Hand-over after the visit to the pool-accessory brand.

They sell online to owners of small private pools and want a cordless robotic pool cleaner that vacuums the floor by itself. Most of their returns on similar goods come from parcel damage, water in the electronics and owners who can't clear a blockage. They plan on 50,000 a year and sell at about €250, so it must leave our works for €70 or less.

What they need:
- Runs 2.17 hours (130 minutes) on a charge, drawing 26 W at the 11.1 V nominal of their other products.
- Recharges within 5 hours from their existing 18 V, 2 A adapter, plug 5.5 x 2.1 mm.
- Works in chlorinated water to 2 m deep, on flat floors with slopes to 10 degrees. Electronics sealed to IP68.
- Covers a floor of 80 m² in a run, turning back at walls without a cable or remote control.
- Holds back sand of 0.2 mm and stores at least 1.8 litres of debris. The owner empties it without tools.
- At most 380 mm long, 350 mm wide and 210 mm high with any handle folded, to suit their carton. Dry mass below 3.5 kg.
- Can be lifted out full of water: 200 N pull at the grip.
- No 5.6 mm child's test finger may touch a moving blade, even with the debris chamber open.
- One control, worked with a wet hand. It must switch itself off out of water.
- Survives a 0.8 m drop in its carton. It will stand in the sun beside the pool.

Our side: we are an injection-moulding works with a hand assembly line. Our presses run tools with no more than two side slides, and we have no ultrasonic or hot-plate welding.

# The design

**What has to stay dry, and how heavy it may be**

The mass limit settles the first question. If I seal the whole upper shell, it holds over 4 litres of air and lifts with 40 N. A robot at the 3.5 kg limit weighs 34 N, so it would float. I therefore let the shell flood and keep only a narrow core dry, with the pack, board and motors in it.

The core is 66 by 153 mm in plan, with 3 mm walls. At 2 m the water presses with 0.02 MPa. Across the 60 mm span of its roof that gives 0.75 x 0.02 x 60²/3² = 6 MPa, which is easy for PC-ABS.

I set a mass allowance of 3.0 kg. A steel bar of 56 x 70 x 8 mm (0.25 kg) lies under the pack. It adds 2.4 N and keeps the centre of weight below the centre of buoyancy. I estimate 4.8 N under water, or about 6.3 N if the whole allowance is used. Both are still to be tested.

**Moving without driven wheels**

Driven wheels need a gearmotor and another shaft seal besides the pump. With 5 N on the floor and a friction of 0.3, they would pull only 1.5 N. The pump must throw its water out somewhere anyway, so I use that jet as the drive.

One pump with a diverter valve would save a motor, but the valve needs its own actuator and must not jam on grit. I choose two identical pumps, one at each end, and run one at a time. To turn back at a wall, the controller changes motors.

Each pump moves an estimated 2 litres a second. Through a duct of 26.6 mm radius that is 0.9 m/s, and 2 kg/s x 0.9 m/s = 1.8 N. A 10 degree slope takes 6.3 x sin 10° = 1.1 N at the full mass allowance. The rest is for drag.

The price decides the motors: brushed 555 cans with the propeller directly on the shaft. From 4,500 rpm free and 9 A stall at 12 V, I get 0.025 N m per ampere and 1.33 ohms. At 11.1 V and 2.3 A the motor turns 3,000 rpm and gives about 0.05 N m after friction. That is 25.5 W, with a little left for the controller. Six 18650 cells, three in series, hold 11.1 x 5.2 = 57.7 Wh, which is 2.22 hours at 26 W.

A magnetic coupling would avoid rubbing seals, but costs two magnet sets and a can per pump. I use two greased lip seals per shaft. They sit in a die-cast aluminium carrier, whose motor pilot and seal bore are turned in one chucking so that the seals run true. The passing water also cools the motor through it. An O-ring closes the carrier on the core.

The moulded duct takes water through 24 slots, 5 mm wide at most. The outlet grille has no gap over 5 mm. Both are narrower than the 5.6 mm finger, with the top on or off. Two flaps close each outlet, so that the resting pump doesn't let water in past the filter.

**Wheels, rollers and the path**

Two free wheels of 84 mm stand at the sides. Their 8 mm stainless axles turn in plain 8.3 mm bores, because sand would ruin a cheap rolling bearing. A roller at each end hangs 0.5 mm off the floor. The jet pushes 126 mm up, so its 0.23 N m tips the robot onto the leading roller, while 4.8 N x 0.122 m = 0.59 N m keeps it from going over.

The roller forks swivel 20 degrees each way and are set by hand against a squeezed O-ring. Full lock gives a radius of 122/tan 20° = 0.34 m, so a few degrees are enough to make each lane differ from the last.

**Where the debris goes**

Water enters by two floor throats of 104 x 15 mm, at 0.64 m/s if they share the flow. Hinged flaps fall shut over them when the pump stops. A filter tray lies across the tub at 61.5 mm, with 180 micron polyester mesh moulded into a PP frame. A soft TPE lip is bent 0.4 mm against the tub's wall, so sand can't go round. A cup in the tray lets the battery box hang into the chamber without another joint to seal. About 3.2 litres lie under the tray. The cup, wheel arches, throats and pockets take less than one, which leaves over 2.

**Two shells, two slides each**

The wheel arch with its wall reaches 91 mm up, but the ends want a low seam. So the seam climbs from about 70 mm at the ends to 96 mm over the wheels. The tub then needs slides only for its two wheel bearings, and the dome only for its two outlets. The tub is ABS. The dome and the top panel face the sun, so they are ASA.

Four acetal latches hold the shells together. Each clips on a bar moulded across a notch in the dome, which saves hinge pins and more slides. The slanting seam gives the latches two hands.

A 200 N lift puts 50 N on each latch. Its bar spans 32.8 mm, so it has to bear 50 x 32.8/8 = 205 N mm. A 4.2 mm bar would see 28 MPa, against some 40 for ASA. That margin of 1.4 is too thin for a part whose break drops a full tub on someone's feet. The bar is therefore 5 mm thick, which gives 17 MPa and a margin of 2.4, and the latch's clip is bored to 5.12 mm for it. If two latches carry it all, the margin is only 1.2, so the bars must be thicker still, with a radius at their sharp roots. The PP handle's pins lie in cradles of the dome, under the top panel. Six screws hold the panel. The four beside the pivots take most of the pull, up to 50 N each.

At 50,000 a year nearly all the plastic pieces are injection moulded. Silicone is pressed or injected, axles and pins are headed from wire, and mesh and foam are die-cut.

**Electrics**

The main board carries the fuse, charger, motor switches, controller and an accelerometer that feels the wall. Two stainless probes, 120 mm apart, sense water. The single button works a latch that cuts the supply to both motors, whatever the controller does. A silicone membrane seals the switch under it. The charger gives 1.8 A and ends after 4.4 hours. All leads stay inside the core, with enough slack to lower the lid 50 mm and pull the plugs.

**Assembly and service**

The tub gets its drains, brush, wheels, rollers and inlet flaps. On the bench, the lid takes ballast, pack, strap and board. The housing takes socket, button and the two pump units. Fourteen screws close the core on a silicone cord squeezed by 24 %. The dome takes outlets, handle and panel, then the core from below on four screws. The filter is laid in, the top goes on, and the latches are pressed on from outside.

The owner opens four latches, lifts off the top and then the filter tray, and empties the tub. To clear hair from a shaft, four screws free the core from the dome and one more frees the propeller.

**Check against the brief**

- Size: met, 340 x 308 x 187 mm with the handle flat.
- Mass: not shown; 3.0 kg is an allowance, so the pieces must be added up.
- 26 W at 11.1 V: to be tested; 25.5 W for the motor on paper. A full pack drives it harder.
- 2.17 hours: to be tested; 2.22 hours on paper with a new pack. An aged pack will fall short, so it needs larger cells, with the charging time worked out again.
- Charging: 4.4 hours by design; to be tested in a warm room, where the charger's heat in a closed core leaves little margin below the 40 °C cut-off and has to be worked out.
- 2 m and IP68: walls met; seals to be tested. The shaft lip seals are the likeliest way in for water as they wear, so their life has to be found.
- Chlorinated water: to be tested. It can pit the aluminium carriers at the seals, so their coating has to be settled.
- Slope: to be tested; 1.1 N of 1.8 N is used before drag.
- 80 m²: to be tested, as is the turn at a wall. At an assumed 0.18 m/s, 7,800 s x 0.104 m sweeps 146 m², but the path is not planned and lanes will overlap. At random they would cover 84 %, so it needs planned steering or a wider inlet.
- Sand: the 0.18 mm mesh holds it; the lip round the tray is to be tested.
- Debris: met, over 2 litres.
- Emptying without tools: met, but hair on a shaft needs a screwdriver, and the brand must say whether that will do.
- 200 N lift: not shown. The handle's grip, as a simple beam, sees 200 x 117/4/366 = 16 MPa against some 30 for PP, but its pins aren't worked out, and the latch bars must be thicker; the latch clips, the hooks, the tub's shelves, the handle and the panel that keeps its pins are to be tested, both new and after ageing in the sun.
- Test finger: met in size, 5 mm; to be tested for spreading of the grille's thin bars, which may need more spokes.
- One control: met. Switching off out of water: to be tested.
- Drop and sun: to be tested. For the drop, a strap holds the pack between foam pads, with the ballast under them. The carton's padding isn't in the model yet. A top panel of ABS would age faster in the sun than the dome. Since it also keeps the handle's pins, a brittle panel could let the robot fall, so it is ASA too, which costs more per kilo. The PP handle and the acetal latches bear the same lift and also turn brittle in the sun, so both are moulded in UV-stabilised grades. The ABS tub bears it too, so it needs such a grade or ASA.
- €70: not costed. Free wheels, brushed motors, direct drive and plain bearings serve it. Two pumps and 58 thread-forming screws driven by hand work against it.

design.py (build123d, millimetres) builds the pieces and their assembly, and ends with product, the parts list, where each made piece names the folder of its shop programs. Its other words: bodies: what moves as one, the first standing still; joins: how the copies of a body hold; joints: a tree, each at 0 in the pose drawn; after: joints that move first; holds_by: the pair that keeps a setting, or hand, or load; stops: copies that meet at the end of a range; rolls: how it runs on the floor; cables: drawn only; order: each copy with the way it comes from, and how far; show: about six seconds of the product at work; comes_out: pulls right out; along: threaded on before the wire is fixed; bends: pressed aside as the other moves; limbs: a latch, tab or flap that bends as part of its piece; yearly: how many are made in a year; spec: the ratings, loads, sizes and flows of such a product; drives: what moves each axis. Part 1 of 3:

FILE: design.py
"""Cordless pool cleaner: a flooded shell on free wheels, pushed either way by the jet of one of two propellers."""
from functools import cache
from math import acos, atan2, cos, hypot, pi, radians, sin, sqrt, tan

from build123d import *


# x runs along the wheel axles, y through both outlets; the charging port lies toward -y.
DRAFT, WALL = 1, 3
SIDES = (1, -1)
CUT, COMMON = Mode.SUBTRACT, Mode.INTERSECT
PILOT_D, CLEAR_D, BOSS_D = 2.4, 3.3, 6.4  # for 2.9 mm thread-forming screws

# Hull: an ellipse whose seam rises over the wheels
HULL_A, HULL_B = 154, 170
SEAM_LOW, SEAM_RISE, SEAM_WAVE = 69, 27, 188
BAND_H, BAND_LEAN, BAND_BLEND, LEDGE_W, LEDGE_RISE = 15.3, 2.2, 1.6, 8.3, 1.6
REBATE_T, LIP_H = 1.4, 3.2
STATIONS = [radians(a) for a in range(20, 380, 5)]

# Dome: crown, side creases, scooped top and the panel's pocket
CROWN_Z, CROWN_SIDE, CROWN_END, CROWN_POWER, CROWN_FULL = 72, (148, 115), (149.2, 121.5), 2.17, 3.5  # (half width, height)
CREASE_Z, CREASE_BAND = (136.5, 135.5, 133, 127, 117, 102, 91), (2.6, 12)  # every 15 degrees from the side to the end; the band widens toward the end
COVE = (0.3, 0.58)  # the cove's middle, as shares of its width and height
SCOOP_Z, SADDLE_Z, SADDLE_TOP, SADDLE_FOOT = 163.6, 176.3, 6, 56
SCOOP_BEVEL_W, SCOOP_BEVEL_H = 4.5, 1.6
DECK_Z, AIR_SLIT_X, AIR_SLIT_W, AIR_SLIT_TOP = 160.5, 58, 2, SADDLE_Z - WALL - 0.3

# Outlets; depths count from the ring's face
OUTLET_Y, OUTLET_Z, OUTLET_TILT = 147.6, 125.8, 14
RING_R, RING_DEPTH, RING_BORE, RING_FLAT, RING_SCREW_X = 33.5, 8, 31, 25.7, 29
SEAT_R, SEAT_PLAY = 36, 0.5
HOOD_FOOT = ((0, 161.5), (16, 161), (30, 158), (42, 151), (50, 141), (55, 130), (56, 118), (55, 106), (50, 95), (41, 87), (29, 83), (15, 81), (0, 80))  # x, z from the top round
FLAP_X, FLAP_Z, FLAP_R, FLAP_OPEN = 22.4, -2.8, 2.2, 90
LEAF_EDGE, LEAF_FACE, LEAF_T = -3.1, 4.2, 1.7  # from the pivot
FLAP_PIN_D, FLAP_BARREL, FLAP_PIN_END = 2.4, 17.5, 21.5
GRILLE_RINGS, GRILLE_BAR = (9.3, 15.5, 21.7), 1.2
GRILLE_R, GRILLE_T, GRILLE_DEPTH, GRILLE_FLAT, SPIGOT_R, GRILLE_PEG = 31.9, 1.2, 17.5, 23.6, 29.6, (28.4, 6)

# Panel, button and port
PANEL_W, PANEL_L, PANEL_R, PANEL_T, PANEL_BEVEL = 104.6, 144, 40, 2.8, 3
TOP_Z, PANEL_ACROSS_R, PANEL_ALONG_R = 187, 190, 325
WAVE_PITCH, WAVE_ANGLE, WAVE_R, WAVE_DEPTH, WAVE_MARGIN, WAVE_BOW = 7, -45, 5.4, 1.1, 5, 2.5
PANEL_SCREWS = [(x, y) for x in (44.5, -44.5) for y in (11, -11)] + [(0, 63), (0, -63)]
BEZEL_R, BEZEL_Z, BUTTON_R, BUTTON_Z, GLOW_R, GLOW_Z = 18.3, 186.5, 9.6, 185, 12.2, 182.3
PORT_Y, PORT_L, PORT_W, PORT_DEPTH, FINGER_GAP = -42, 69, 19.4, 4, 8
PORT_HOLE_D, TETHER_X, BEZEL_SEAT, VENT_D, VENT = 16, 25, 179, 3, (-30, PORT_Y - 4.5)
JACK_D, JACK_BORE, JACK_NOSE, JACK_TAIL, JACK_O_RING = 8, 5.7, 12, 11, (9, 1.5)  # sealed 5.5 x 2.1 socket, M8 x 1
STOPPER_D, STOPPER_L, STOPPER_HOLE_D, STOPPER_LEAD = 6.3, 4, 2.6, 0.8  # the port cover's

# Handle
HANDLE_W, HANDLE_REACH, HANDLE_R, HANDLE_T, HANDLE_GAP, GRIP_W = 127, 92, 48, 9.5, 0.9, 16
SLOT_Z, HANDLE_POSE, HANDLE_UP = 163.8, 39, 92.5
HANDLE_Z = SLOT_Z + HANDLE_T / 2
GROOVE_PITCH, GROOVE_ANGLE, GROOVE_W, GROOVE_DEPTH, GROOVE_BORDER = 5, -48, 0.7, 0.35, 1.7
HANDLE_PIN_D, HANDLE_PIN_X, HANDLE_WALL, CRADLE_X, KEEPER_X = 9.2, 41, 3.8, 47.2, 43.3

# Latches; x points out of the rim, y along it
LATCH_BEARING, LATCH_W, LATCH_TOP, LATCH_SLANT, LATCH_FOOT, LATCH_T, LATCH_OPEN = 38.7, 31.6, 93.2, 10, 53, 3, 60
NOTCH_W, NOTCH_DEPTH, POCKET_DEPTH, POCKET_FLARE = 32.8, 13.8, 12, 12
BAR_X, BAR_Z, BAR_D, CLIP_BORE, CLIP_MOUTH, CLIP_GRIP = -7, 86.5, 5, 5.12, 4.64, 3
HOOK_Z, HOOK_T, SHELF_Z, SHELF_X, BEAD_H, BEAD_W, BEAD_L = 59.8, 2.6, 60, -7.7, 0.85, 1.5, 3
TONGUE_X, TONGUE_ROOT, TONGUE_TIP, TONGUE_SLOT, TONGUE_BEND = -9.3, -12.5, 2.5, 1.9, 3.8

# Tub: (inset from the seam, height, share of the seam's rise)
TUB_ROWS = ((0, 75, 1), (1.2, 63, 0.65), (3.4, 51, 0.3), (6.8, 39, 0.1), (12, 27.5, 0), (19.5, 18.5, 0), (28, 13.7, 0), (38, 12, 0))
FLOOR_Z = 12
WHEEL_R, WHEEL_W, WHEEL_X, WHEEL_EDGE, ARCH_R, ARCH_X, ARCH_BLEND = 42, 26, 151.5, 1.8, 46, 123, 4
TREAD_COUNT, TREAD_W, TREAD_L, TREAD_DEPTH = 20, 5.4, 10, 2.2
TRIM_R, TRIM_T, STAR_TIP, STAR_TIP_W, STAR_ROOT, STAR_DISC, STAR_CROWN = 35, 2, 30, 11.5, 18, 8.5, 1.4
TRIM_PIN_R, TRIM_PIN_D, TRIM_PIN_L, STAKE_D, STAKE_H = 27, 3, 2.9, 5.8, 1.5
AXLE_D, AXLE_BORE, AXLE_HEAD_D, AXLE_HEAD_H, AXLE_L, AXLE_PLAY, AXLE_BOSS_X, AXLE_WEB = 8, 8.3, 13, 2.5, 27.5, 0.4, 135, 25
AXLE_END, HUB_X, HUB_BORE = ARCH_X - WALL - AXLE_PLAY + AXLE_L, AXLE_BOSS_X + AXLE_PLAY, 7.9

# Underside and debris chamber
INLET_Y, INLET_L, INLET_W, THROAT_Z, THROAT_T = 68, 104, 15, 33, 2.5
VALVE_Y, VALVE_Z, VALVE_REACH, VALVE_TAIL, VALVE_T, VALVE_OPEN = 54.5, 34, 24.5, 7, 2, 60
VALVE_PIN_D, VALVE_PIN_X, VALVE_CRADLE_X, VALVE_KEEPER = 4, 65.5, 56.7, (64, 49, VALVE_Z + 2.35)
ROLLER_Y, ROLLER_R, ROLLER_W, ROLLER_PIN_D, ROLLER_PIN_L, ROLLER_WELL_R = 122, 15, 16, 4, 22.8, 22
ROLLER_Z = ROLLER_R + 0.5  # the robot rocks on its side wheels, and the jet tips it onto the leading roller, which steers
FORK_R, FORK_Z, FORK_POST_D, SOCKET_Z, PEG_R, PEG_D, STEER = 19, 37, 7.7, 46, 14, 4, 20
FORK_BORE, FORK_TOP, FRICTION_RING, WASHER = ROLLER_PIN_D - 0.06, 47.6, (8, 2), (3.2, 12, 1)
BRUSH_L, BRUSH_W, BRUSH_T, BRUSH_SCREWS_X, BRISTLE_PITCH, BRUSH_GAP = 210, 12, 3, (-95, -45, 45, 95), 5, 0.5
DRAIN_X, DRAIN_Y, DRAIN_W, DRAIN_STUD_Y, DRAIN_STUD_PITCH = 85, -33, 36, -17, 22
REST_ANGLES, REST_INSET, POST_ANGLES, POST_INSET, POST_RISE = (25, 62, 80), 13, (25, 70), 11, 13.6
FILTER_Z, FILTER_T, MESH_T, CUP_GAP, CUP_T = 61.5, 3, 0.3, 1, 2.2
LIP_INSET, BAND_INSET, FRAME_INSET, MESH_INSET, WINDOW_INSET = -0.4, 1.6, 3, 5, 10  # from the tub's wall
FILTER_LIP_T, FILTER_LIP_R, TUB_BULGE = 0.7, 0.5, 0.23  # the tub's wall bows out between two of its rows

# Sealed core
CORE_W, CORE_L, CORE_R, SPLIT_Z, ROOF_Z = 66, 153.4, 10, 78, 145
FLANGE_W, FLANGE_L, FLANGE_R, FLANGE_T = 90, 176, 18, 4
FLANGE_SCREWS = [(x, y) for x in (40, -40) for y in (-72, -38, 0, 38, 72)] + [(x, y) for x in (26.5, -26.5) for y in (83.5, -83.5)]
PILLARS = [(x, y) for x in (41, -41) for y in (20, -20)]
GASKET_D, GASKET_GROOVE = 2.5, (3.3, 1.9)
TURRET_W, TURRET_L, TURRET_R, TURRET_Y, TURRET_Z, TURRET_T, LIGHT_SCREW = 45, 79, 6, -17, 170, 3.5, 16.5
MEMBRANE_R, MEMBRANE_T, MEMBRANE_SEAT, LAMP_R, DIAPHRAGM_R = 16, 1.5, 1.2, 12, 7.5
BUTTON_TRAVEL, STEM_Z, NIB_H, CUP_PRELOAD = 1.2, 167.6, 0.9, 0.2
BUTTON_FOOT = TURRET_Z + BUTTON_TRAVEL
BOX_L, BOX_R, BOX_Z, BALLAST_SIZE, PACK_SIZE, PAD_SIZE, PAD_SET = 80, 7, 27, (56, 70, 8), (57, 70, 39), (20, 56, 3), 2
STRAP_Y, STRAP_Z, STRAP_W, STRAP_T = 47, 81, 20, 2
BALLAST_TOP = BOX_Z + WALL + BALLAST_SIZE[2]
PACK_Z = BALLAST_TOP + PAD_SET
BOARD_SIZE, BOARD_R, BOARD_Z, BOARD_HOLES, BOARD_SCREW_D = (52, 128, 1.6), 3, 89, (42, 116), 3.2
KEY_BOARD, KEY_BOARD_Z, KEY_HOLE_X, KEY_HOLE_D, KEY_WIRES_Y, SWITCH_H = (36, 34, 1.6), 158.9, 14, 2.4, 13, 3.1
VH, XH = (3.96, 8.5, 16.5), (2.5, 5.8, 9.8)  # JST plugs: pitch, width, mated height
PLUG_X = 20.5
PLUGS = {"pack": (PLUG_X, -14), "charge": (PLUG_X, -46), "motor 1": (PLUG_X, 36), "motor 2": (-PLUG_X, -32), "button": (-PLUG_X, 12), "probes": (-PLUG_X, -47)}
PROBE_X, PROBE_Y, PROBE_BLANK_D, PROBE_L, PROBE_HEAD, PROBE_THREAD, PROBE_SLOT, PROBE_SEAT = -11, 60, 3.55, 11, (7.5, 1.8), 8, (1, 0.8), 0.75

# Pumps; lengths count along the shaft from the core's end wall
PUMP_Z = 121
MOTOR_D, MOTOR_L, MOTOR_PILOT_D, MOTOR_PILOT_H, MOTOR_HOLES, TERMINAL_X = 35.8, 57, 13, 4, 25, 12  # 555 can motor
SHAFT_D, SHAFT_L, SHAFT_FLAT, SHAFT_FLAT_L, SHAFT_RAMP, SHAFT_TAP, SHAFT_TAP_L = 5, 34, 2, 13.5, 2, 2.5, 7  # from the motor's face
COLLAR_H, COLLAR_D, COLLAR_DRAFT, DUCT_SCREW_R, ORING_BORE, ORING_CORD = 7, 44.4, 1.6, 23.6, 38, 1.5
CARRIER_R, CARRIER_T, LAND_R, LAND_Z, NOSE_D, NOSE_Z, NOSE_HOLE_D, CAST_STOCK = 27.5, 3, 20.2, 4, 16.4, 15, 8, 0.3  # from the motor's face
SEAL_D, SEAL_H, SEAL_AT, BONDED_SEAL = 12, 4, 5.5, (3.6, 7.5, 1)  # lip seal 5 x 12 x 4, in a bore of 12 H8 (ISO 6194)
DUCT_R, DUCT_T, DUCT_FOOT_T, SHROUD_AT, SLOT_COUNT, SLOT_W = 26.6, 2.3, 3, 31, 24, 5
DUCT_AT = COLLAR_H + CARRIER_T
PROP_AT, PROP_R, PROP_HUB_L, PROP_PITCH, PROP_BLADES, BLADE_SPAN, BLADE_T = 28, 25.9, 16, 28, 3, 80, 1.2


# ---------------------------------------------------------------- shared shapes
def slope(angle):
    return tan(radians(angle))


def peg(d, z0, z1, draft=DRAFT):
    """A round boss or hole, d across at z0, that narrows toward z1 (or widens, with a negative draft)."""
    far = d - 2 * abs(z1 - z0) * slope(draft)
    base = Plane((0, 0, z0), x_dir=(1, 0, 0), z_dir=(0, 0, z1 - z0))
    return Solid.make_cone(d / 2, far / 2, abs(z1 - z0), base) if draft else Solid.make_cylinder(d / 2, abs(z1 - z0), base)


def slab(width, length, radius, z0, z1, draft=DRAFT):
    """A block with round corners that has its size at z0 and narrows toward z1 (or widens, with a negative draft)."""
    if draft < 0:
        grow = abs(z1 - z0) * slope(-draft)
        return slab(width + 2 * grow, length + 2 * grow, radius and radius + grow, z1, z0, -draft)
    with BuildPart() as block:
        with BuildSketch(Plane((0, 0, z0), x_dir=(1, 0, 0), z_dir=(0, 0, z1 - z0))):
            RectangleRounded(width, length, radius) if radius else Rectangle(width, length)
        extrude(amount=abs(z1 - z0), taper=draft)
    return block.part


def brick(x0, x1, y0, y1, z0, z1):
    return Solid.make_box(x1 - x0, y1 - y0, z1 - z0, Plane((x0, y0, z0)))


def turned(profile):
    """A body of revolution about z from (radius, height) corners."""
    with BuildPart() as body:
        with BuildSketch(Plane.XZ):
            Polygon(*profile, align=None)
        revolve(axis=Axis.Z)
    return body.part


def pilot(z0, z1, draft=0.6):
    """A cored hole for a thread-forming screw, with its lead-in at z0."""
    way = 1 if z1 > z0 else -1
    return turned([(0, z0), (PILOT_D / 2 + 0.4, z0), (PILOT_D / 2, z0 + 0.4 * way), (PILOT_D / 2 - abs(z1 - z0) * slope(draft), z1), (0, z1)])


def corners(x, y):
    return [(sx * x / 2, sy * y / 2) for sx in SIDES for sy in SIDES]


def four_ways(angles):
    return [radians(turn + s * a) for turn in (0, 180) for s in SIDES for a in angles]


def both_ends(place=Location()):
    """A place and its twin, half a turn about z."""
    return [place, Rot(0, 0, 180) * place]


def skin(rings, creases):
    """A solid lofted through closed rings of points: smooth between the rings named as creases, and closed by flat ends."""
    wires = [Wire(Edge.make_spline(ring, periodic=True, parameters=list(range(len(ring) + 1)))) for ring in rings]
    stops = [0, *creases, len(rings) - 1]
    faces = [face for a, b in zip(stops, stops[1:]) for face in Shell.make_loft(wires[a:b + 1], ruled=b - a == 1).faces()]
    return Solid(Shell([Face(wires[0]), *faces, Face(wires[-1])])).fix()


def shrunk(rings, wall):
    """The rings of a skin, moved inward by a wall's thickness and mitred at each turn."""
    inner = []
    for i, ring in enumerate(rings):
        inner.append([])
        for k, point in enumerate(ring):
            along = ring[(k + 1) % len(ring)] - ring[k - 1]
            steps = [rings[j + 1][k] - rings[j][k] for j in (max(i - 1, 0), min(i, len(rings) - 2))]
            a, b = (along.cross(step).normalized() for step in steps)
            inner[-1].append(point - (a + b) * (wall / (1 + a.dot(b))))
    return inner


def hollowed(outer, room, mouth):
    """The wall between a body and the room in it, open at their common flat end (mouth: 0 below, -1 above)."""
    faces = [list(shape.faces().sort_by(Axis.Z)) for shape in (outer, room)]
    edge, opening = (group.pop(mouth).outer_wire() for group in faces)
    return Solid(Shell([*faces[0], *faces[1], Face(edge, [opening])])).fix()


def level(ring, z, share=1.0):
    return [Vector(p.X * share, p.Y * share, z) for p in ring]


def polar(radius, angle, z):
    return Vector(radius * cos(angle), radius * sin(angle), z)


def ellipse_r(a, b, angle):
    return 1 / hypot(cos(angle) / a, sin(angle) / b)


def seam_z(y):
    return SEAM_LOW + SEAM_RISE * cos(pi / 2 * min(abs(y) / SEAM_WAVE, 1)) ** 2


def rim_ring(inset, z, share=1.0):
    """The hull's outline, drawn in by inset, at the height z plus a share of the seam's rise."""
    return [polar(ellipse_r(HULL_A - inset, HULL_B - inset, a), a, z + share * (seam_z(ellipse_r(HULL_A, HULL_B, a) * sin(a)) - SEAM_LOW)) for a in STATIONS]


@cache
def above_seam(lift=0.0):
    with BuildPart() as room:
        with BuildSketch(Plane.YZ):
            with BuildLine():
                wave = Spline([(y, seam_z(y) + lift) for y in range(-240, 241, 15)])
                Polyline(wave @ 1, (240, 260), (-240, 260), wave @ 0)
            make_face()
        extrude(amount=240, both=True)
    return room.part


def scoop_z(y):
    run = min(max((abs(y) - SADDLE_TOP) / (SADDLE_FOOT - SADDLE_TOP), 0), 1)
    return SCOOP_Z + (SADDLE_Z - SCOOP_Z) * cos(pi / 2 * run) ** 2


def above_scoop(drop):
    with BuildPart() as room:
        with BuildSketch(Plane.YZ.offset(-130)):
            with BuildLine():
                for s in SIDES:
                    Spline([(s * y, scoop_z(y) - drop) for y in range(SADDLE_TOP, SADDLE_FOOT + 1, 10)], tangents=[(s, 0), (s, 0)])
                    Polyline((s * SADDLE_FOOT, SCOOP_Z - drop), (s * 150, SCOOP_Z - drop), (s * 150, 220))
                Line((-SADDLE_TOP, SADDLE_Z - drop), (SADDLE_TOP, SADDLE_Z - drop))
                Line((-150, 220), (150, 220))
            make_face()
        extrude(amount=260, dir=(1, 0, 0))
    return room.part


def crown_r(angle, z):
    """The crown's radius at a bearing and a height."""
    side, end = (half * (1 - (max(z - CROWN_Z, 0) / high) ** CROWN_POWER) ** (1 / CROWN_POWER) for half, high in (CROWN_SIDE, CROWN_END))
    return ellipse_r(side, end, angle) + CROWN_FULL * (side / CROWN_SIDE[0] * sin(2 * angle)) ** 2


def crease_z(angle):
    """A smooth curve through CREASE_Z, the same in all four quarters."""
    n = len(CREASE_Z) - 1
    half = lambda k: 0.5 if k in (0, n) else 1
    return sum(2 / n * half(m) * half(k) * z * cos(pi * m * k / n) * cos(2 * m * angle) for m in range(n + 1) for k, z in enumerate(CREASE_Z))


OUTLETS = both_ends(Pos(0, OUTLET_Y, OUTLET_Z) * Rot(0, 0, 180) * Rot(90 - OUTLET_TILT, 0, 0))  # z out of the ring, y up


def latch_place(sx, sy):
    c, s = sx * cos(radians(LATCH_BEARING)), sy * sin(radians(LATCH_BEARING))
    reach = hypot(HULL_A * c, HULL_B * s)
    return Plane((HULL_A ** 2 * c / reach, HULL_B ** 2 * s / reach, 0), x_dir=(c, s, 0), z_dir=(0, 0, 1)).location


LATCHES = [latch_place(sx, sy) for sx, sy in ((1, 1), (-1, -1), (-1, 1), (1, -1))]  # two right-handed, two left-handed


# ---------------------------------------------------------------- dome
def dome_rings():
    """From below the seam up: rim band, ledge, cove, crease band, crown, and the bevel round the scooped top."""
    ledge = rim_ring(BAND_LEAN + LEDGE_W, SEAM_LOW + BAND_H + LEDGE_RISE)
    columns = []
    for angle, foot in zip(STATIONS, ledge):
        low, top = crease_z(angle), SCOOP_Z
        high = low + CREASE_BAND[0] + (CREASE_BAND[1] - CREASE_BAND[0]) * sin(angle) ** 6
        for _ in range(30):
            top += (scoop_z(crown_r(angle, top) * sin(angle)) - SCOOP_BEVEL_H - top) / 2
        crease = polar(0.6 * crown_r(angle, low) + 0.4 * crown_r(angle, high), angle, low)
        span = foot - crease
        cove = crease + Vector(span.X * COVE[0], span.Y * COVE[0], span.Z * COVE[1])
        crown = [polar(crown_r(angle, z), angle, z) for z in (high + (top - high) * t for t in (0, 0.3, 0.57, 0.8, 1))]
        inward = crown_r(angle, top) - 2 * SCOOP_BEVEL_W
        columns.append([foot, cove, crease, *crown, polar(inward, angle, scoop_z(inward * sin(angle)) + SCOOP_BEVEL_H)])
    return [rim_ring(-BAND_LEAN / 2, SEAM_LOW - BAND_H / 2), rim_ring(BAND_LEAN, SEAM_LOW + BAND_H), *map(list, zip(*columns))]


def hood(inset):
    """The boss of the +y outlet: it flares from the ring's seat into the crown."""
    frame, rings = Plane(OUTLETS[0]), [[], [], [], []]
    foot = [*HOOD_FOOT, *((-x, z) for x, z in HOOD_FOOT[-2:0:-1])]
    for k, (x, z) in enumerate(foot):
        turn, y = 2 * pi * k / len(foot), 130
        edge = frame.from_local_coords((-SEAT_R * sin(turn), SEAT_R * cos(turn), -RING_DEPTH))
        for _ in range(8):
            y = sqrt(crown_r(atan2(y, x), z) ** 2 - x ** 2)
        root = Vector(x, y - 1.5, z)
        steep = max(cos(turn) + 0.4, 0) / 1.4  # full at the top, nothing below the ring
        corner = (edge + root) / 2 - frame.z_dir * (3 * steep ** 0.5) - (edge - frame.origin + frame.z_dir * RING_DEPTH).normalized() * (4.5 * steep ** 0.5)
        for ring, t in zip(rings, (1, 0.67, 0.33, 0)):
            ring.append(edge * (1 - t) ** 2 + corner * (2 * t * (1 - t)) + root * t ** 2)
    rings = [ring[7:] + ring[:7] for ring in rings]
    if inset:
        seat = [frame.from_local_coords((p.X * (1 - inset / SEAT_R * 0.9), p.Y * (1 - inset / SEAT_R * 0.9), -RING_DEPTH - inset)) for p in map(frame.to_local_coords, rings[-1])]
        rings = [*shrunk(rings, inset)[:-1], seat]
    return skin([[Vector(p.X * 0.5, 80, OUTLET_Z + (p.Z - OUTLET_Z) * 0.5) for p in rings[0]], *rings], [1])


@cache
def dome_body(inset=0.0):
    """The dome as a solid; with an inset, the room that lies so far inside its skin."""
    rings = shrunk(dome_rings(), inset)
    if inset > REBATE_T:  # the rebate for the tub's lip
        step = SEAM_LOW + LIP_H + 0.4
        rings[:1] = [rim_ring(REBATE_T - 1, SEAM_LOW - 7), rim_ring(REBATE_T + 0.5, step), rim_ring(inset + 0.5, step)]
    if not inset:  # the blend from the rim band to the ledge
        low, high = ([p + (q - p).normalized() * BAND_BLEND for p, q in zip(rings[1], other)] for other in (rings[0], rings[2]))
        rings[1:2] = [low, [(a + b + p * 2) / 4 for a, b, p in zip(low, high, rings[1])], high]
    top = len(rings)
    slot_end = HANDLE_T / 2 + 0.3 + inset
    slot_w = HANDLE_W + 2 * HANDLE_GAP + 2 * inset
    with BuildPart() as body:
        add(skin([level(rings[0], 50), *rings, level(rings[-1], 190, 0.5)], [*(k for k in range(1, top - 7) if inset or k != 3), top - 6, top - 5, top - 1, top]))
        with Locations(both_ends()):
            add(hood(inset))
        add(above_scoop(inset), mode=CUT)
        add(slab(PANEL_W + 0.6 + 2 * inset, PANEL_L + 0.6 + 2 * inset, PANEL_R + 0.3 + inset, DECK_Z - inset, 200, -DRAFT), mode=CUT)
        with Locations((0, 30 - slot_end)):
            add(slab(slot_w, 60, 0, SLOT_Z - inset, 200, -DRAFT), mode=CUT)
    return body.part


def notch(grow=0.0):
    """A latch's notch in the rim."""
    return Pos(20 - NOTCH_DEPTH, 0) * slab(40 + 2 * grow, NOTCH_W + 2 * grow, 0, 64, 115, -0.6)


def hinge_bar(d, length):
    return Pos(BAR_X, 0, BAR_Z) * Rot(90, 0, 0) * peg(d, -length / 2, length / 2, 0)


def seat_opening():
    """An outlet's seat takes the grille's flange in a recess, and pilots and clocks its spigot; it draws along y."""
    floor = Plane(OUTLETS[0]).offset(-RING_DEPTH - GRILLE_T)
    with BuildPart() as opening:
        with BuildSketch(floor.offset((GRILLE_T - WALL) / 2)):
            Circle(SPIGOT_R + SEAT_PLAY)
            Rectangle(2 * RING_FLAT + SEAT_PLAY, 2 * SEAT_R, mode=COMMON)
            with GridLocations(2 * RING_SCREW_X, 0, 2, 1):
                Circle(CLEAR_D / 2 + 0.15)
        extrude(amount=2, dir=(0, 1, 0), both=True)
        with BuildSketch(floor):
            Circle(GRILLE_R + SEAT_PLAY)
        extrude(amount=2.5, dir=(0, 1, 0))
    return opening.part


AIR_SLITS = [Pos(s * AIR_SLIT_X, -(HANDLE_T + WALL) / 2 - 0.3) for s in SIDES]  # in the wall behind each leg of the handle


def make_dome():
    with BuildPart() as room:
        add(dome_body(WALL))
        with Locations(LATCHES):
            add(Pos(20 - NOTCH_DEPTH, 0) * slab(40 + 2 * WALL, NOTCH_W + 2 * WALL - 1, 0, 40, 118, -0.6), mode=CUT)
    with BuildPart() as dome:
        add(hollowed(dome_body(), room.part, 0))
        add(above_seam(), mode=COMMON)
        with Locations(LATCHES):
            add(notch(), mode=CUT)
            add(hinge_bar(BAR_D, NOTCH_W + 2))
        with Locations(both_ends()):
            add(seat_opening(), mode=CUT)
        # Under the panel: the turret's opening, handle cradles, pillars for the core, screw holes
        with Locations((0, TURRET_Y)):
            add(slab(TURRET_W, TURRET_L, TURRET_R, DECK_Z - 4, DECK_Z + 1, 0), mode=CUT)
            add(slab(TURRET_W + 2, TURRET_L + 2, TURRET_R + 1, DECK_Z - WALL - 0.2, DECK_Z - WALL + 1.2, 45), mode=CUT)
        with Locations([(s * CRADLE_X, 0) for s in SIDES]):
            add(slab(2.8, HANDLE_PIN_D + 5.3, 0, DECK_Z - 1, HANDLE_Z))
        with Locations((0, 0, HANDLE_Z)):
            Cylinder(HANDLE_PIN_D / 2 + 0.15, 2 * CRADLE_X + 4, rotation=(0, 90, 0), mode=CUT)
        with Locations(PILLARS):
            add(peg(8.8, SPLIT_Z + FLANGE_T, DECK_Z - 1, -0.9))
            add(peg(4.8, SPLIT_Z + FLANGE_T + 11, DECK_Z + 1, -0.9), mode=CUT)
            add(pilot(SPLIT_Z + FLANGE_T, SPLIT_Z + FLANGE_T + 9.8), mode=CUT)
        with Locations(PANEL_SCREWS):
            add(peg(CLEAR_D, DECK_Z - 4, DECK_Z + 1, 0), mode=CUT)
        with Locations(AIR_SLITS):  # they let the air out of the saddles, the highest rooms of the dome
            add(slab(AIR_SLIT_W, WALL + 1, 0, SLOT_Z - WALL - 1, AIR_SLIT_TOP, 0.6), mode=CUT)
    return dome.part


# ---------------------------------------------------------------- panel, handle, button, port
def panel_z(x, y):
    return TOP_Z - PANEL_ALONG_R + sqrt((PANEL_ALONG_R - PANEL_ACROSS_R + sqrt(PANEL_ACROSS_R ** 2 - x * x)) ** 2 - y * y)


@cache
def under_crown(drop=0.0):
    """All that lies under the panel's doubly curved top, lowered by drop."""
    hub = TOP_Z - drop - PANEL_ALONG_R
    with BuildPart() as room:
        with BuildSketch(Plane(Pos(0, 0, hub) * Rot(110, 0, 0))):
            with BuildLine():
                arc = ThreePointArc(*[(x, panel_z(x, 0) - TOP_Z + PANEL_ALONG_R) for x in (-70, 0, 70)])
                Polyline(arc @ 1, (70, PANEL_ALONG_R - 60), (-70, PANEL_ALONG_R - 60), arc @ 0)
            make_face()
        revolve(axis=Axis((0, 0, hub), (-1, 0, 0)), revolution_arc=40)
    return room.part


def waves():
    """Slanted flutes that fade out toward the panel's edge."""
    along = Vector(1, 0, 0).rotate(Axis.Z, WAVE_ANGLE)
    across = Vector(0, 0, 1).cross(along)
    inside = lambda p: hypot(max(abs(p.X) - PANEL_W / 2 + PANEL_R, 0), max(abs(p.Y) - PANEL_L / 2 + PANEL_R, 0)) < PANEL_R - WAVE_MARGIN
    flutes = []
    for k in range(-9, 10):
        line = [p for s in range(-90, 91) if inside(p := across * (k * WAVE_PITCH) + along * s)]
        middle = (line[0] + line[-1]) / 2 + across * (WAVE_BOW * (len(line) / 100) ** 2)
        spots = []
        for p, depth in ((line[0], -0.15), (middle, WAVE_DEPTH), (line[-1], -0.15)):
            normal = Vector(p.X / PANEL_ACROSS_R, p.Y / PANEL_ALONG_R, 1).normalized()
            spots.append(Vector(p.X, p.Y, panel_z(p.X, p.Y)) + normal * (WAVE_R - depth))
        path = Edge.make_three_point_arc(*spots)
        flutes.append(Solid.sweep(Face(Wire.make_circle(WAVE_R, Plane(path @ 0, x_dir=(path % 0).cross(across), z_dir=path % 0))), path))
    return flutes


def port_outline(grow, z0, z1, draft=-DRAFT):
    return Pos(0, PORT_Y) * slab(PORT_L + 2 * grow, PORT_W + 2 * grow, PORT_W / 2 + grow - 0.5, z0, z1, draft)


def make_top_panel():
    with BuildPart() as room:
        add(slab(PANEL_W - 2 * PANEL_T, PANEL_L - 2 * PANEL_T, PANEL_R - PANEL_T, DECK_Z - 1, TOP_Z))
        add(under_crown(PANEL_T), mode=COMMON)
        add(port_outline(2.2, 168, TOP_Z) - under_crown(PORT_DEPTH + 2.2), mode=CUT)
        with Locations(PANEL_SCREWS):
            add(peg(BOSS_D - 0.4, DECK_Z, TOP_Z, -0.6), mode=CUT)
        with Locations([(s * KEEPER_X, 0) for s in SIDES]):  # keepers of the handle's pins
            add(slab(2, 18, 0, HANDLE_Z - 3, TOP_Z, -0.6), mode=CUT)
        with Locations([(x * 1.1, y) for x, y in PANEL_SCREWS[:4]]):  # ribs from the bosses to the skirt
            add(slab(6, 1.8, 0, DECK_Z, TOP_Z, -0.6), mode=CUT)
    with BuildPart() as panel:
        add(slab(PANEL_W, PANEL_L, PANEL_R, DECK_Z, TOP_Z + 1))
        add(under_crown(), mode=COMMON)
        chamfer(panel.faces().sort_by(Axis.Z)[-1].edges(), PANEL_BEVEL)
        add(room.part, mode=CUT)
        add(waves(), mode=CUT)
        add(port_outline(0, 170, TOP_Z + 1) - under_crown(PORT_DEPTH), mode=CUT)
        add(peg(2 * BEZEL_R + 0.8, 178, TOP_Z + 1, 0), mode=CUT)
        with Locations((0, PORT_Y)):
            add(peg(PORT_HOLE_D, 172, TOP_Z, 0), mode=CUT)
        with Locations((TETHER_X, PORT_Y)):
            add(peg(4, 172, TOP_Z, 0), mode=CUT)
        with Locations(VENT):  # lets the air out as the shell floods
            add(peg(VENT_D, 170, TOP_Z, 0), mode=CUT)
        for x, y in PANEL_SCREWS:
            add(Pos(x, y) * pilot(DECK_Z, panel_z(x, y) - PANEL_T - 0.6), mode=CUT)
        for s in SIDES:  # notches over the handle's pins
            with BuildSketch(Plane.YZ.offset(s * (HANDLE_PIN_X - 1))):
                with Locations((0, HANDLE_Z)):
                    Circle(HANDLE_PIN_D / 2 + 0.15)
                    Trapezoid(HANDLE_PIN_D + 0.7, 10, 90 - DRAFT, align=(Align.CENTER, Align.MAX))
            extrude(amount=s * 14, mode=CUT)
    return panel.part


def handle_plan(inset, start):
    """The handle's U, drawn in by inset all round, from y = start on."""
    with BuildSketch() as plan:
        RectangleRounded(HANDLE_W - 2 * inset, 2 * (HANDLE_REACH - inset), HANDLE_R - inset)
        RectangleRounded(PANEL_W + 2 * (HANDLE_GAP + inset), 2 * (HANDLE_REACH - GRIP_W + inset), PANEL_R + HANDLE_GAP + inset, mode=CUT)
        with Locations((0, start)):
            Rectangle(200, 200, align=(Align.CENTER, Align.MIN), mode=COMMON)
    return plan.sketch


def make_handle():
    """Lying flat, with its pivot on the x axis."""
    half, leg = HANDLE_T / 2, (HANDLE_W - PANEL_W) / 2 - HANDLE_GAP
    with BuildSketch() as grooves:
        with Locations(Pos(0, HANDLE_R) * Rot(0, 0, GROOVE_ANGLE)):
            with GridLocations(0, GROOVE_PITCH, 1, 33):
                Rectangle(220, GROOVE_W)
        add(handle_plan(GROOVE_BORDER + GROOVE_W / 2, 3 + GROOVE_W / 2), mode=COMMON)
        add(handle_plan(GROOVE_BORDER, 3) - handle_plan(GROOVE_BORDER + GROOVE_W, 3 + GROOVE_W))
    with BuildPart() as handle:
        extrude(handle_plan(0, -half), amount=half, both=True, taper=DRAFT)
        for s in SIDES:
            with Locations((s * (HANDLE_W - leg) / 2, 0, 0)):
                add(brick(-leg, leg, -half - 1, 0, -half - 1, half + 1) - Rot(0, 90, 0) * peg(HANDLE_T - 0.2, -leg, leg, 0), mode=CUT)
            with BuildSketch(Plane.YZ.offset(s * HANDLE_PIN_X)):
                Circle(HANDLE_PIN_D / 2)
            extrude(amount=s * (PANEL_W / 2 + 3 - HANDLE_PIN_X))
        extrude(Pos(0, 0, half - GROOVE_DEPTH) * grooves.sketch, amount=1, dir=(0, 0, 1), mode=CUT)
        # Ribbed underside
        with BuildSketch(Plane.XY.offset(-half)) as cells:
            add(handle_plan(HANDLE_WALL, 4))
            with Locations((0, HANDLE_REACH - HANDLE_R - 17)):
                with PolarLocations(0, 5, 30, 120, endpoint=True):
                    Rectangle(100, 2, align=(Align.MIN, Align.CENTER), mode=CUT)
        extrude(amount=HANDLE_T - 3.2, taper=DRAFT, mode=CUT)
        with Locations([(s * (HANDLE_W - leg) / 2, 0) for s in SIDES]):
            add(slab(leg - 2 * HANDLE_WALL, 3, 0, -half, half - 3), mode=CUT)
        with Locations([(s * (HANDLE_PIN_X + PANEL_W / 2 + 3.4) / 2, 0) for s in SIDES]):
            add(slab(PANEL_W / 2 - HANDLE_PIN_X - 1, 2.2, 0, -half, 1.1), mode=CUT)
    return handle.part


def make_button():
    """Its stem works the switch through the floor of the membrane's cup; then its skirt lands, and spares the switch."""
    foot = BUTTON_FOOT
    with BuildPart() as button:
        add(turned([(0, BUTTON_Z), (BUTTON_R - 1, BUTTON_Z), (BUTTON_R - 0.1, BUTTON_Z - 0.9), (BUTTON_R, foot + 1.3), (BUTTON_R + 1.2, foot + 1.3), (BUTTON_R + 1.2, foot),
                    (BUTTON_R - 1.7, foot), (BUTTON_R - 1.9, BUTTON_Z - 2.2), (2.1, BUTTON_Z - 2.2), (1.85, STEM_Z), (0, STEM_Z)]))
    return button.part


def make_button_bezel():
    """The glossy dish round the button, caught between the light ring's shoulder and the panel."""
    bore = GLOW_R + 0.1
    with BuildPart() as bezel:
        with BuildSketch(Plane.XZ):
            with BuildLine():
                dish = RadiusArc((bore, GLOW_Z), (BEZEL_R - 2.2, BEZEL_Z), -9)
                Polyline(dish @ 1, (BEZEL_R - 0.3, BEZEL_Z), (BEZEL_R, BEZEL_Z - 0.3), (BEZEL_R + 0.04, GLOW_Z + 0.45), (BEZEL_R + 1.4, GLOW_Z + 0.45), (BEZEL_R + 1.4, GLOW_Z - 0.85),
                         (BEZEL_R - 1.3, GLOW_Z - 0.85), (BEZEL_R - 1.5, GLOW_Z + 2.2), (bore + 1.8, GLOW_Z - 0.8), (bore + 1.7, BEZEL_SEAT), (bore + 0.4, BEZEL_SEAT), (bore, BEZEL_SEAT + 0.4), dish @ 0)
            make_face()
        revolve(axis=Axis.Z)
    return bezel.part


def make_light_ring():
    """Clamps the membrane, keeps the button, and leads the lamps' light up round it."""
    with BuildPart() as ring:
        add(slab(2 * LIGHT_SCREW + 8, 2 * LIGHT_SCREW + 8, 4, TURRET_Z, TURRET_Z + 2.5))
        add(peg(2 * GLOW_R + 2.4, TURRET_Z + 2, BEZEL_SEAT))
        add(turned([(0, TURRET_Z + 5), (GLOW_R, TURRET_Z + 5), (GLOW_R, GLOW_Z - 0.4), (GLOW_R - 0.4, GLOW_Z), (0, GLOW_Z)]))
        add(peg(2 * BUTTON_R + 3.1, TURRET_Z, BUTTON_FOOT + 1.3), mode=CUT)
        add(peg(2 * BUTTON_R + 0.8, BUTTON_FOOT, GLOW_Z), mode=CUT)
        with GridLocations(2 * LIGHT_SCREW, 2 * LIGHT_SCREW, 2, 2):
            add(peg(CLEAR_D, TURRET_Z, TURRET_Z + 3, 0), mode=CUT)
    return ring.part


def make_button_membrane():
    """A sealing bead, a flat over the lamps, and a diaphragm with a cup for the button's stem. The soft nib under it takes up the scatter of the parts."""
    tip = KEY_BOARD_Z + KEY_BOARD[2] + SWITCH_H
    seat, cup, bead = TURRET_Z - MEMBRANE_SEAT, STEM_Z + CUP_PRELOAD, MEMBRANE_R - 1.5
    with BuildPart() as membrane:
        add(turned([(0, cup), (2, cup), (2.3, seat + 0.8), (DIAPHRAGM_R - 1, seat + 0.8), (DIAPHRAGM_R, TURRET_Z), (bead, TURRET_Z), (bead + 0.3, seat + MEMBRANE_T), (MEMBRANE_R - 0.3, seat + MEMBRANE_T),
                    (MEMBRANE_R, TURRET_Z), (MEMBRANE_R, seat), (3.3, seat), (2.8, tip + NIB_H), (1.1, tip + NIB_H), (0.8, tip), (0, tip)]))
    return membrane.part


def make_port_cover():
    floor, nose = panel_z(TETHER_X, PORT_Y) - PORT_DEPTH, TURRET_Z - TURRET_T + JACK_NOSE
    r, hole, tip = STOPPER_D / 2, STOPPER_HOLE_D / 2, nose - STOPPER_L
    with BuildPart() as cover:
        with Locations((FINGER_GAP / 2, PORT_Y)):
            add(slab(PORT_L - FINGER_GAP - 0.6, PORT_W - 0.6, PORT_W / 2 - 0.8, 172, TOP_Z, 0))
        add(under_crown(0.2), mode=COMMON)
        add(under_crown(PORT_DEPTH), mode=CUT)
        with Locations((0, PORT_Y)):  # a stopper that is squeezed into the socket's smooth bore, clear of its pin, and the tether stud
            add(turned([(0, 182), (r, 182), (r, tip + STOPPER_LEAD), (JACK_BORE / 2 - 0.35, tip), (hole, tip), (hole, nose - 0.2), (0, nose - 0.2)]))
        with Locations((TETHER_X, PORT_Y)):
            add(turned([(0, floor + 1), (1.9, floor + 1), (1.9, floor - 2.6), (2.6, floor - 2.7), (1.2, floor - 5.5), (0, floor - 5.5)]))
    return cover.part


# ---------------------------------------------------------------- outlets
RAMP = atan2(LEAF_FACE, LEAF_EDGE) - acos(FLAP_R / hypot(LEAF_EDGE, LEAF_FACE))  # where a flap's ramp leaves its barrel


def make_outlet_ring():
    lean = RAMP - radians(FLAP_OPEN)
    stop_x = lambda z: FLAP_X + (FLAP_R - (z - FLAP_Z) * sin(lean)) / cos(lean)
    with BuildPart() as way:
        add(peg(2 * RING_BORE, 0, -RING_DEPTH, -0.6))
        add(slab(2 * RING_FLAT, 80, 0, 0, -RING_DEPTH, -0.6), mode=COMMON)
        for sx in SIDES:
            for sy in SIDES:  # lugs for the flaps' pins
                with BuildSketch(Plane.XZ.offset(-sy * FLAP_BARREL)):
                    Polygon(*[(sx * x, z) for x, z in ((FLAP_X - 2.5, FLAP_Z), (FLAP_X - 2.4, -RING_DEPTH), (30, -RING_DEPTH), (30, FLAP_Z + 2.5), (FLAP_X, FLAP_Z + 2.5))][::sx], align=None)
                    with Locations((sx * FLAP_X, FLAP_Z)):
                        Circle(2.5)
                extrude(amount=10, dir=(0, sy, 0), mode=CUT)
        add(slab(2 * RING_FLAT, 2 * FLAP_BARREL + 0.6, 0, 0, -RING_DEPTH, -0.6) & peg(2 * RING_BORE, 0, -RING_DEPTH, -0.6))
    with BuildPart() as ring:
        add(peg(2 * RING_R, 0, -RING_DEPTH, -3))
        chamfer(ring.edges().sort_by(Axis.Z)[-1], 0.4)
        add(way.part, mode=CUT)
        with BuildSketch(Plane.XZ):  # bevels on which the open flaps lie
            Polygon((-stop_x(-2), -2), (stop_x(-2), -2), (stop_x(1), 1), (-stop_x(1), 1), align=None)
        extrude(amount=FLAP_BARREL + 0.25, both=True, mode=CUT)
        with BuildSketch(Plane.XZ):
            with Locations([(s * FLAP_X, FLAP_Z) for s in SIDES]):
                Circle(FLAP_PIN_D / 2 + 0.15)
                Trapezoid(FLAP_PIN_D + 0.3 + 11 * slope(0.7), 5.5, 89.3, align=(Align.CENTER, Align.MAX))
        extrude(amount=FLAP_PIN_END + 0.4, both=True, mode=CUT)
        with Locations([(s * RING_SCREW_X, 0) for s in SIDES]):
            add(pilot(-RING_DEPTH, -1), mode=CUT)
        with Locations(corners(2 * GRILLE_PEG[0], 2 * GRILLE_PEG[1])):
            add(pilot(-RING_DEPTH, -2), mode=CUT)
        with GridLocations(2 * RING_SCREW_X, 21.2, 2, 2):
            add(peg(3, -RING_DEPTH, -2), mode=CUT)
    return ring.part

def make_outlet_flap():
    """About its pivot; the leaf reaches toward -x. The ramp from the leaf to the barrel stops the open flap on the ring."""
    under = LEAF_FACE - LEAF_T
    with BuildPart() as flap:
        with BuildSketch(Plane.XY.offset(under)):
            with Locations((-FLAP_X, 0)):
                Circle(RING_BORE - 0.35)
            with Locations((LEAF_EDGE, 0)):
                Rectangle(FLAP_X + LEAF_EDGE - 0.12, 2 * RING_BORE, align=(Align.MAX, Align.CENTER), mode=COMMON)
        extrude(amount=LEAF_T)
        with BuildSketch(Plane.XZ):
            Circle(FLAP_R)
            Polygon((0, 0), (FLAP_R * cos(RAMP), FLAP_R * sin(RAMP)), (LEAF_EDGE, LEAF_FACE), (LEAF_EDGE - 0.5, under), (-FLAP_R, 0), align=None)
        extrude(amount=FLAP_BARREL, both=True)
        Cylinder(FLAP_PIN_D / 2, 2 * FLAP_PIN_END, rotation=(90, 0, 0))
        add(slab(1.8, 2 * FLAP_BARREL - 4, 0, -FLAP_R, 0.6), mode=CUT)
    return flap.part


def make_outlet_grille():
    """Pressed into the ring's back, it shuts the flaps' pins in and makes one cartridge of them. It seats the shut flaps, and no gap in it is over 5 mm."""
    face, peg_r = -RING_DEPTH, PILOT_D / 2 + 0.025
    with BuildPart() as grille:
        add(peg(2 * GRILLE_R, face, face - GRILLE_T))
        add(peg(2 * SPIGOT_R, face - 1, -GRILLE_DEPTH) & slab(2 * RING_FLAT, 70, 0, face - 1, -GRILLE_DEPTH))
        add(peg(2 * DUCT_R + 1, face, -GRILLE_DEPTH, -0.6) & slab(2 * GRILLE_FLAT, 70, 0, face, -GRILLE_DEPTH, -0.6), mode=CUT)
        with BuildSketch(Plane.XY.offset(face)):
            for radius in GRILLE_RINGS[::-1]:
                Circle(radius + GRILLE_BAR / 2)
                Circle(radius - GRILLE_BAR / 2, mode=CUT)
            Circle(3.7)
            Rectangle(2 * GRILLE_FLAT + 1, 1.4)
        extrude(amount=-WALL)
        add(slab(2.2, 2 * DUCT_R + 3, 0, face, face - WALL, 0))
        add(slab(2.2, 2 * DUCT_R + 3, 0, face, FLAP_Z + LEAF_FACE - LEAF_T))
        # screw holes, ribs that close the slots beside the flaps' barrels, posts behind their pins, and pegs
        with GridLocations(2 * RING_SCREW_X, 0, 2, 1):
            add(peg(CLEAR_D, face, face - GRILLE_T, 0), mode=CUT)
        rib = slab(RING_FLAT - GRILLE_FLAT - 0.1, 2 * FLAP_BARREL - 0.6, 0, face, FLAP_Z - 1.4, 0.6).translate(((RING_FLAT + GRILLE_FLAT - 0.1) / 2, 0, 0))
        with Locations(both_ends()):
            add(rib - Pos(FLAP_X, 0, FLAP_Z) * Rot(90, 0, 0) * peg(2 * FLAP_R + 0.4, -FLAP_BARREL, FLAP_BARREL, 0))
        with GridLocations(2 * FLAP_X, 2 * FLAP_BARREL + 3.4, 2, 2):
            add(slab(FLAP_PIN_D + 0.1, 2.2, 0, face, FLAP_Z - FLAP_PIN_D / 2 - 0.15))
        with Locations(both_ends(Pos(*GRILLE_PEG))):
            add(turned([(0, face), (peg_r, face), (peg_r - 0.04, face + 4.4), (peg_r - 0.4, face + 5.2), (0, face + 5.2)]))
    return grille.part


# ---------------------------------------------------------------- latches
def latch_face(inset, far=LATCH_T):
    """The latch's plate from inset to far behind its face, which follows the rim."""
    arc = [(-3.8, LATCH_FOOT), (-0.2, 78), (-3.5, 99)]
    with BuildPart() as plate:
        with BuildSketch(Plane(Pos(-165, 0) * Rot(0, 0, -10) * Rot(90, 0, 0))):
            with BuildLine():
                front = ThreePointArc(*[(165 + x - inset, z) for x, z in arc])
                back = ThreePointArc(*[(165 + x - far, z) for x, z in arc])
                Line(front @ 0, back @ 0)
                Line(front @ 1, back @ 1)
            make_face()
        revolve(axis=Axis((-165, 0, 0), (0, 0, 1)), revolution_arc=20)
    return plate.part


def tongue_slot(z0):
    """Frees the hook's tongue, and takes the shelf's bead."""
    return Pos(TONGUE_X + TONGUE_SLOT / 2, (TONGUE_ROOT + TONGUE_TIP + 1.5) / 2) * slab(TONGUE_SLOT - 0.1, TONGUE_TIP + 1.5 - TONGUE_ROOT, 0, HOOK_Z + 0.3, z0, -0.6)


def make_right_latch():
    """A clip that turns on the dome's bar, and a hook under the tub's shelf. The hook's springy tongue clicks behind the shelf's bead."""
    mouth, tip = CLIP_MOUTH / 2, -POCKET_DEPTH
    with BuildPart() as blank:
        add(latch_face(0))
        with BuildSketch(Plane.XZ):
            Polygon((-11.2, 99), (-11.2, BAR_Z + mouth + 0.4), (BAR_X - 1.3, BAR_Z + mouth), (BAR_X, BAR_Z + mouth), (BAR_X, BAR_Z - mouth), (BAR_X - 1.3, BAR_Z - mouth), (BAR_X - 2.6, BAR_Z - mouth - 0.4),
                    (BAR_X - 2.6, BAR_Z - 3.9), (-2.2, BAR_Z - 4.1), (-2.6, BAR_Z + 2), (-5.2, 99), align=None)  # hinge clip
            Polygon((tip, HOOK_Z - HOOK_T), (-4.4, HOOK_Z - HOOK_T - 0.1), (-4.4, HOOK_Z + 0.05), (tip + 1.3, HOOK_Z - 0.02), (tip, HOOK_Z - 1), align=None)
        extrude(amount=LATCH_W, both=True)
        with BuildSketch(Plane.XZ) as hollow:  # behind the lip, which meets the notch's wall when the latch is open
            Polygon((tip, BAR_Z + 3.8), (-5.35, BAR_Z + 4), (-5.35, 100), (tip, 100), align=None)
            fillet(hollow.vertices().group_by(Axis.X)[-1].sort_by(Axis.Y)[0], 2.4)
        extrude(amount=LATCH_W, both=True, mode=CUT)
        add(hinge_bar(CLIP_BORE, 3 * LATCH_W), mode=CUT)
        with Locations(Pos(BAR_X, 0, BAR_Z) * Rot(0, -90, 0)):  # the clip has its barbs only at the ends, beside the bar's roots
            add(slab(CLIP_BORE, LATCH_W - 2 * CLIP_GRIP, 0, 0, POCKET_DEPTH + BAR_X, -DRAFT), mode=CUT)
        add(tongue_slot(HOOK_Z - HOOK_T - 1), mode=CUT)
        add(brick(tip - 1, TONGUE_X + 0.5, TONGUE_TIP, TONGUE_TIP + 1.4, LATCH_FOOT, SHELF_Z), mode=CUT)
    with BuildPart() as piece:
        with BuildSketch(Plane.YZ.offset(0.5)) as outline:
            drop = LATCH_W / 2 * slope(LATCH_SLANT)
            Polygon((-LATCH_W / 2, LATCH_FOOT), (LATCH_W / 2, LATCH_FOOT), (LATCH_W / 2, LATCH_TOP - drop), (-LATCH_W / 2, LATCH_TOP + drop), align=None)
            fillet(outline.vertices(), 1.2)
        extrude(amount=-13, taper=DRAFT)
        add(blank.part, mode=COMMON)
        fillet(piece.faces().sort_by(Axis.X)[-1].edges(), 0.7)
    return piece.part


def make_left_latch():
    return mirror(make_right_latch(), Plane.XZ)


# ---------------------------------------------------------------- tub
AXLES = both_ends(Pos(0, 0, WHEEL_R) * Rot(0, 90, 0))  # z outward
ROLLERS = both_ends(Pos(0, ROLLER_Y))
DRAINS = both_ends(Pos(DRAIN_X, DRAIN_Y, FLOOR_Z))
KEEPERS, KEEPER_Z = corners(2 * VALVE_KEEPER[0], 2 * VALVE_KEEPER[1]), VALVE_KEEPER[2]  # washers that keep the inlet flaps' pins in their cradles


def pocket(*rows):
    """A recess in the rim through rows of (height, depth, half width)."""
    return Solid.make_loft([Wire.make_polygon([(-d, -w, z), (30, -w, z), (30, w, z), (-d, w, z)]) for z, d, w in rows], ruled=True)


def arch(grow):
    """The room of the +x wheel."""
    radius, flare = ARCH_R + grow, radians(8)
    with BuildSketch(Plane((ARCH_X - grow, 0, WHEEL_R), x_dir=(0, 1, 0), z_dir=(1, 0, -slope(0.7)))) as section:
        with BuildLine():
            top = CenterArc((0, 0), radius, 8, 164)
            foot = radius / cos(flare) + WHEEL_R * tan(flare)
            Polyline(top @ 1, (-foot, -WHEEL_R), (foot, -WHEEL_R), top @ 0)
        make_face()
    return extrude(section.sketch, amount=50, dir=(1, 0, slope(0.7)), mode=Mode.PRIVATE)


def tub_rings(inset):
    return shrunk([rim_ring(*row) for row in TUB_ROWS[::-1]], inset)


def tub_body(inset):
    rings = tub_rings(inset)
    half, flare = NOTCH_W / 2 + inset, LATCH_FOOT * slope(POCKET_FLARE)
    with BuildPart() as body:
        add(skin([level(rings[0], FLOOR_Z + inset), *rings[1:], level(rings[-1], 110, 1.003)], [len(rings) - 1]))
        with Locations(both_ends()):
            add(arch(inset), mode=CUT)
        if not inset:
            fillet([edge for edge in body.edges(Select.NEW) if edge.bounding_box().max.Z > FLOOR_Z + 1], ARCH_BLEND)
        with Locations([(0, s * ROLLER_Y) for s in SIDES]):
            add(peg(2 * (ROLLER_WELL_R + inset), FORK_Z + inset, 0, -1.5), mode=CUT)
        lower = [(0, POCKET_DEPTH + inset + 0.8, half + flare), (LATCH_FOOT, POCKET_DEPTH + inset + 0.1, half + 0.1), (SHELF_Z, POCKET_DEPTH + inset, half)]
        with Locations(LATCHES):
            add(pocket(*lower, (120, POCKET_DEPTH + inset - 0.7, half - 0.7)) if inset else pocket(*lower), mode=CUT)
    return body.part


def tub_floor():
    """What stands on the floor: inlet throats with their flaps' cradles and stops, roller sockets, wheel bearings and bosses."""
    root = FLOOR_Z + WALL - 1
    stop_z = VALVE_Z - VALVE_TAIL * sin(radians(VALVE_OPEN)) - VALVE_T / 2 * cos(radians(VALVE_OPEN))
    with BuildPart() as floor:
        with Locations(both_ends(Pos(0, INLET_Y))):
            add(slab(INLET_L + 2 * THROAT_T, INLET_W + 2 * THROAT_T, 5.5, THROAT_Z, root, -2))
        with Locations(both_ends(Pos(0, VALVE_Y - 1.5))):
            add(slab(1.8, 12, 0, stop_z, root, -DRAFT))
        with GridLocations(2 * VALVE_CRADLE_X, 2 * VALVE_Y, 2, 2):
            add(slab(2.2, 8.4, 0, VALVE_Z + 2.2, root, -0.7))
            add(Pos(0, 0, VALVE_Z) * Rot(0, 90, 0) * peg(VALVE_PIN_D + 0.4, -1.6, 1.6, 0), mode=CUT)
            add(slab(3.6, VALVE_PIN_D + 0.25, 0, VALVE_Z - 0.3, VALVE_Z + 3, -4), mode=CUT)
        with Locations(KEEPERS):
            add(peg(6, KEEPER_Z, root, -DRAFT))
        with Locations(ROLLERS):
            add(peg(13.6, SOCKET_Z, FORK_Z + 1, -DRAFT))
        with Locations(AXLES):
            add(peg(AXLE_D + 6, ARCH_X - 1, AXLE_BOSS_X))
            add(Solid.make_loft([Pos(0, 0, z) * Wire.make_rect(2 * half, thick) for z, half, thick in ((ARCH_X - 1, AXLE_WEB, 2.6), (AXLE_BOSS_X - 1, AXLE_D / 2 + 2, 2.2))], ruled=True))
        with Locations([(x, 0) for x in BRUSH_SCREWS_X]):
            add(peg(6, FLOOR_Z + 9.5, root, -DRAFT))
    return floor.part


def tub_openings():
    with BuildPart() as holes:
        with Locations(both_ends(Pos(0, INLET_Y))):
            add(slab(INLET_L, INLET_W, 3, THROAT_Z, FLOOR_Z - 1, -2))
        with Locations(AXLES):  # straight bores, so that a wheel leans by no more than 1.2 degrees
            add(peg(AXLE_BORE, ARCH_X - WALL - 1, AXLE_BOSS_X, 0))
        with Locations(ROLLERS):
            add(peg(FORK_POST_D + 0.3, SOCKET_Z, FORK_Z - 1, -0.5))
        with BuildSketch(*[Plane(place).offset(FORK_Z - 1) for place in ROLLERS]):  # the arc that limits a fork's swivel
            SlotArc(Edge.make_circle(PEG_R, start_angle=-90 - STEER + 0.8, end_angle=-90 + STEER - 0.8), PEG_D + 0.4)
        extrude(amount=WALL + 2)
        with Locations(DRAINS):
            with GridLocations(5, 0, 6, 1):
                add(slab(3.4, 22, 1, -1, WALL + 1, 0))
            with Locations([(s * DRAIN_STUD_PITCH / 2, DRAIN_STUD_Y) for s in SIDES]):
                add(peg(4, -1, WALL + 1, 0))
        with Locations(KEEPERS):
            add(pilot(KEEPER_Z, KEEPER_Z - 9.3))
            add(peg(3.8, FLOOR_Z - 1, KEEPER_Z - 11))
        with Locations([(x, 0) for x in BRUSH_SCREWS_X]):
            add(pilot(FLOOR_Z, FLOOR_Z + 7.5))
    return holes.part


def latch_bay(grow=0.0):
    """The room behind a latch, above the shelf that it hooks under."""
    return pocket((SHELF_Z + WALL - grow, POCKET_DEPTH + grow, NOTCH_W / 2 + grow), (120, POCKET_DEPTH + 0.7 + grow, NOTCH_W / 2 + 0.7 + grow))


def make_tub():
    half = NOTCH_W / 2
    with BuildPart() as room:
        add(tub_body(WALL))
        with Locations([Pos(polar(ellipse_r(HULL_A + 5, HULL_B + 5, a), a, 0)) * Rot(0, 0, a * 180 / pi) for a in four_ways(REST_ANGLES)]):  # rests for the filter
            add(slab(2 * (REST_INSET + 5), 1.6, 0, FILTER_Z, 24, -0.6), mode=CUT)
    with BuildPart() as lip:  # what may stand above the seam
        add(skin([rim_ring(REBATE_T - 0.5, 50, 0), rim_ring(REBATE_T - 0.5, SEAM_LOW - 5), rim_ring(REBATE_T + 1.3, SEAM_LOW + 8), rim_ring(8, 115, 0)], [1, 2]))
        add(above_seam(LIP_H), mode=CUT)
        with Locations(LATCHES):
            add(brick(-22, 5, -half - WALL - 0.6, half + WALL + 0.6, 40, 120), mode=CUT)
    with BuildPart() as tub:
        add(hollowed(tub_body(0), room.part, -1))
        add(above_seam() - lip.part, mode=CUT)
        with BuildSketch(Plane.XZ, mode=Mode.PRIVATE) as bead:
            Polygon((0, 1), (-BEAD_W, 1), (-BEAD_W, 0), (0.7 - BEAD_W, -BEAD_H), (-0.5, -BEAD_H), (0, 0), align=None)
        with Locations(LATCHES):
            add(latch_bay() + brick(SHELF_X, 30, -half + 0.05, half - 0.05, SHELF_Z - 1, SHELF_Z + WALL + 1), mode=CUT)
            add(Pos(SHELF_X, 0, SHELF_Z) * extrude(bead.sketch, amount=BEAD_L / 2, both=True, mode=Mode.PRIVATE))
        add(tub_floor())
        add(tub_openings(), mode=CUT)
    return tub.part


# ---------------------------------------------------------------- wheels and rollers
def star(grow):
    with BuildSketch() as shape:
        arm = [Vector(STAR_ROOT + grow, 0).rotate(Axis.Z, -36), Vector(STAR_TIP + grow, -STAR_TIP_W / 2 - grow), Vector(STAR_TIP + grow, STAR_TIP_W / 2 + grow)]
        Polygon(*[p.rotate(Axis.Z, 180 + 72 * k) for k in range(5) for p in arm], align=None)
        fillet(shape.vertices(), 2.4)
    return shape.sketch
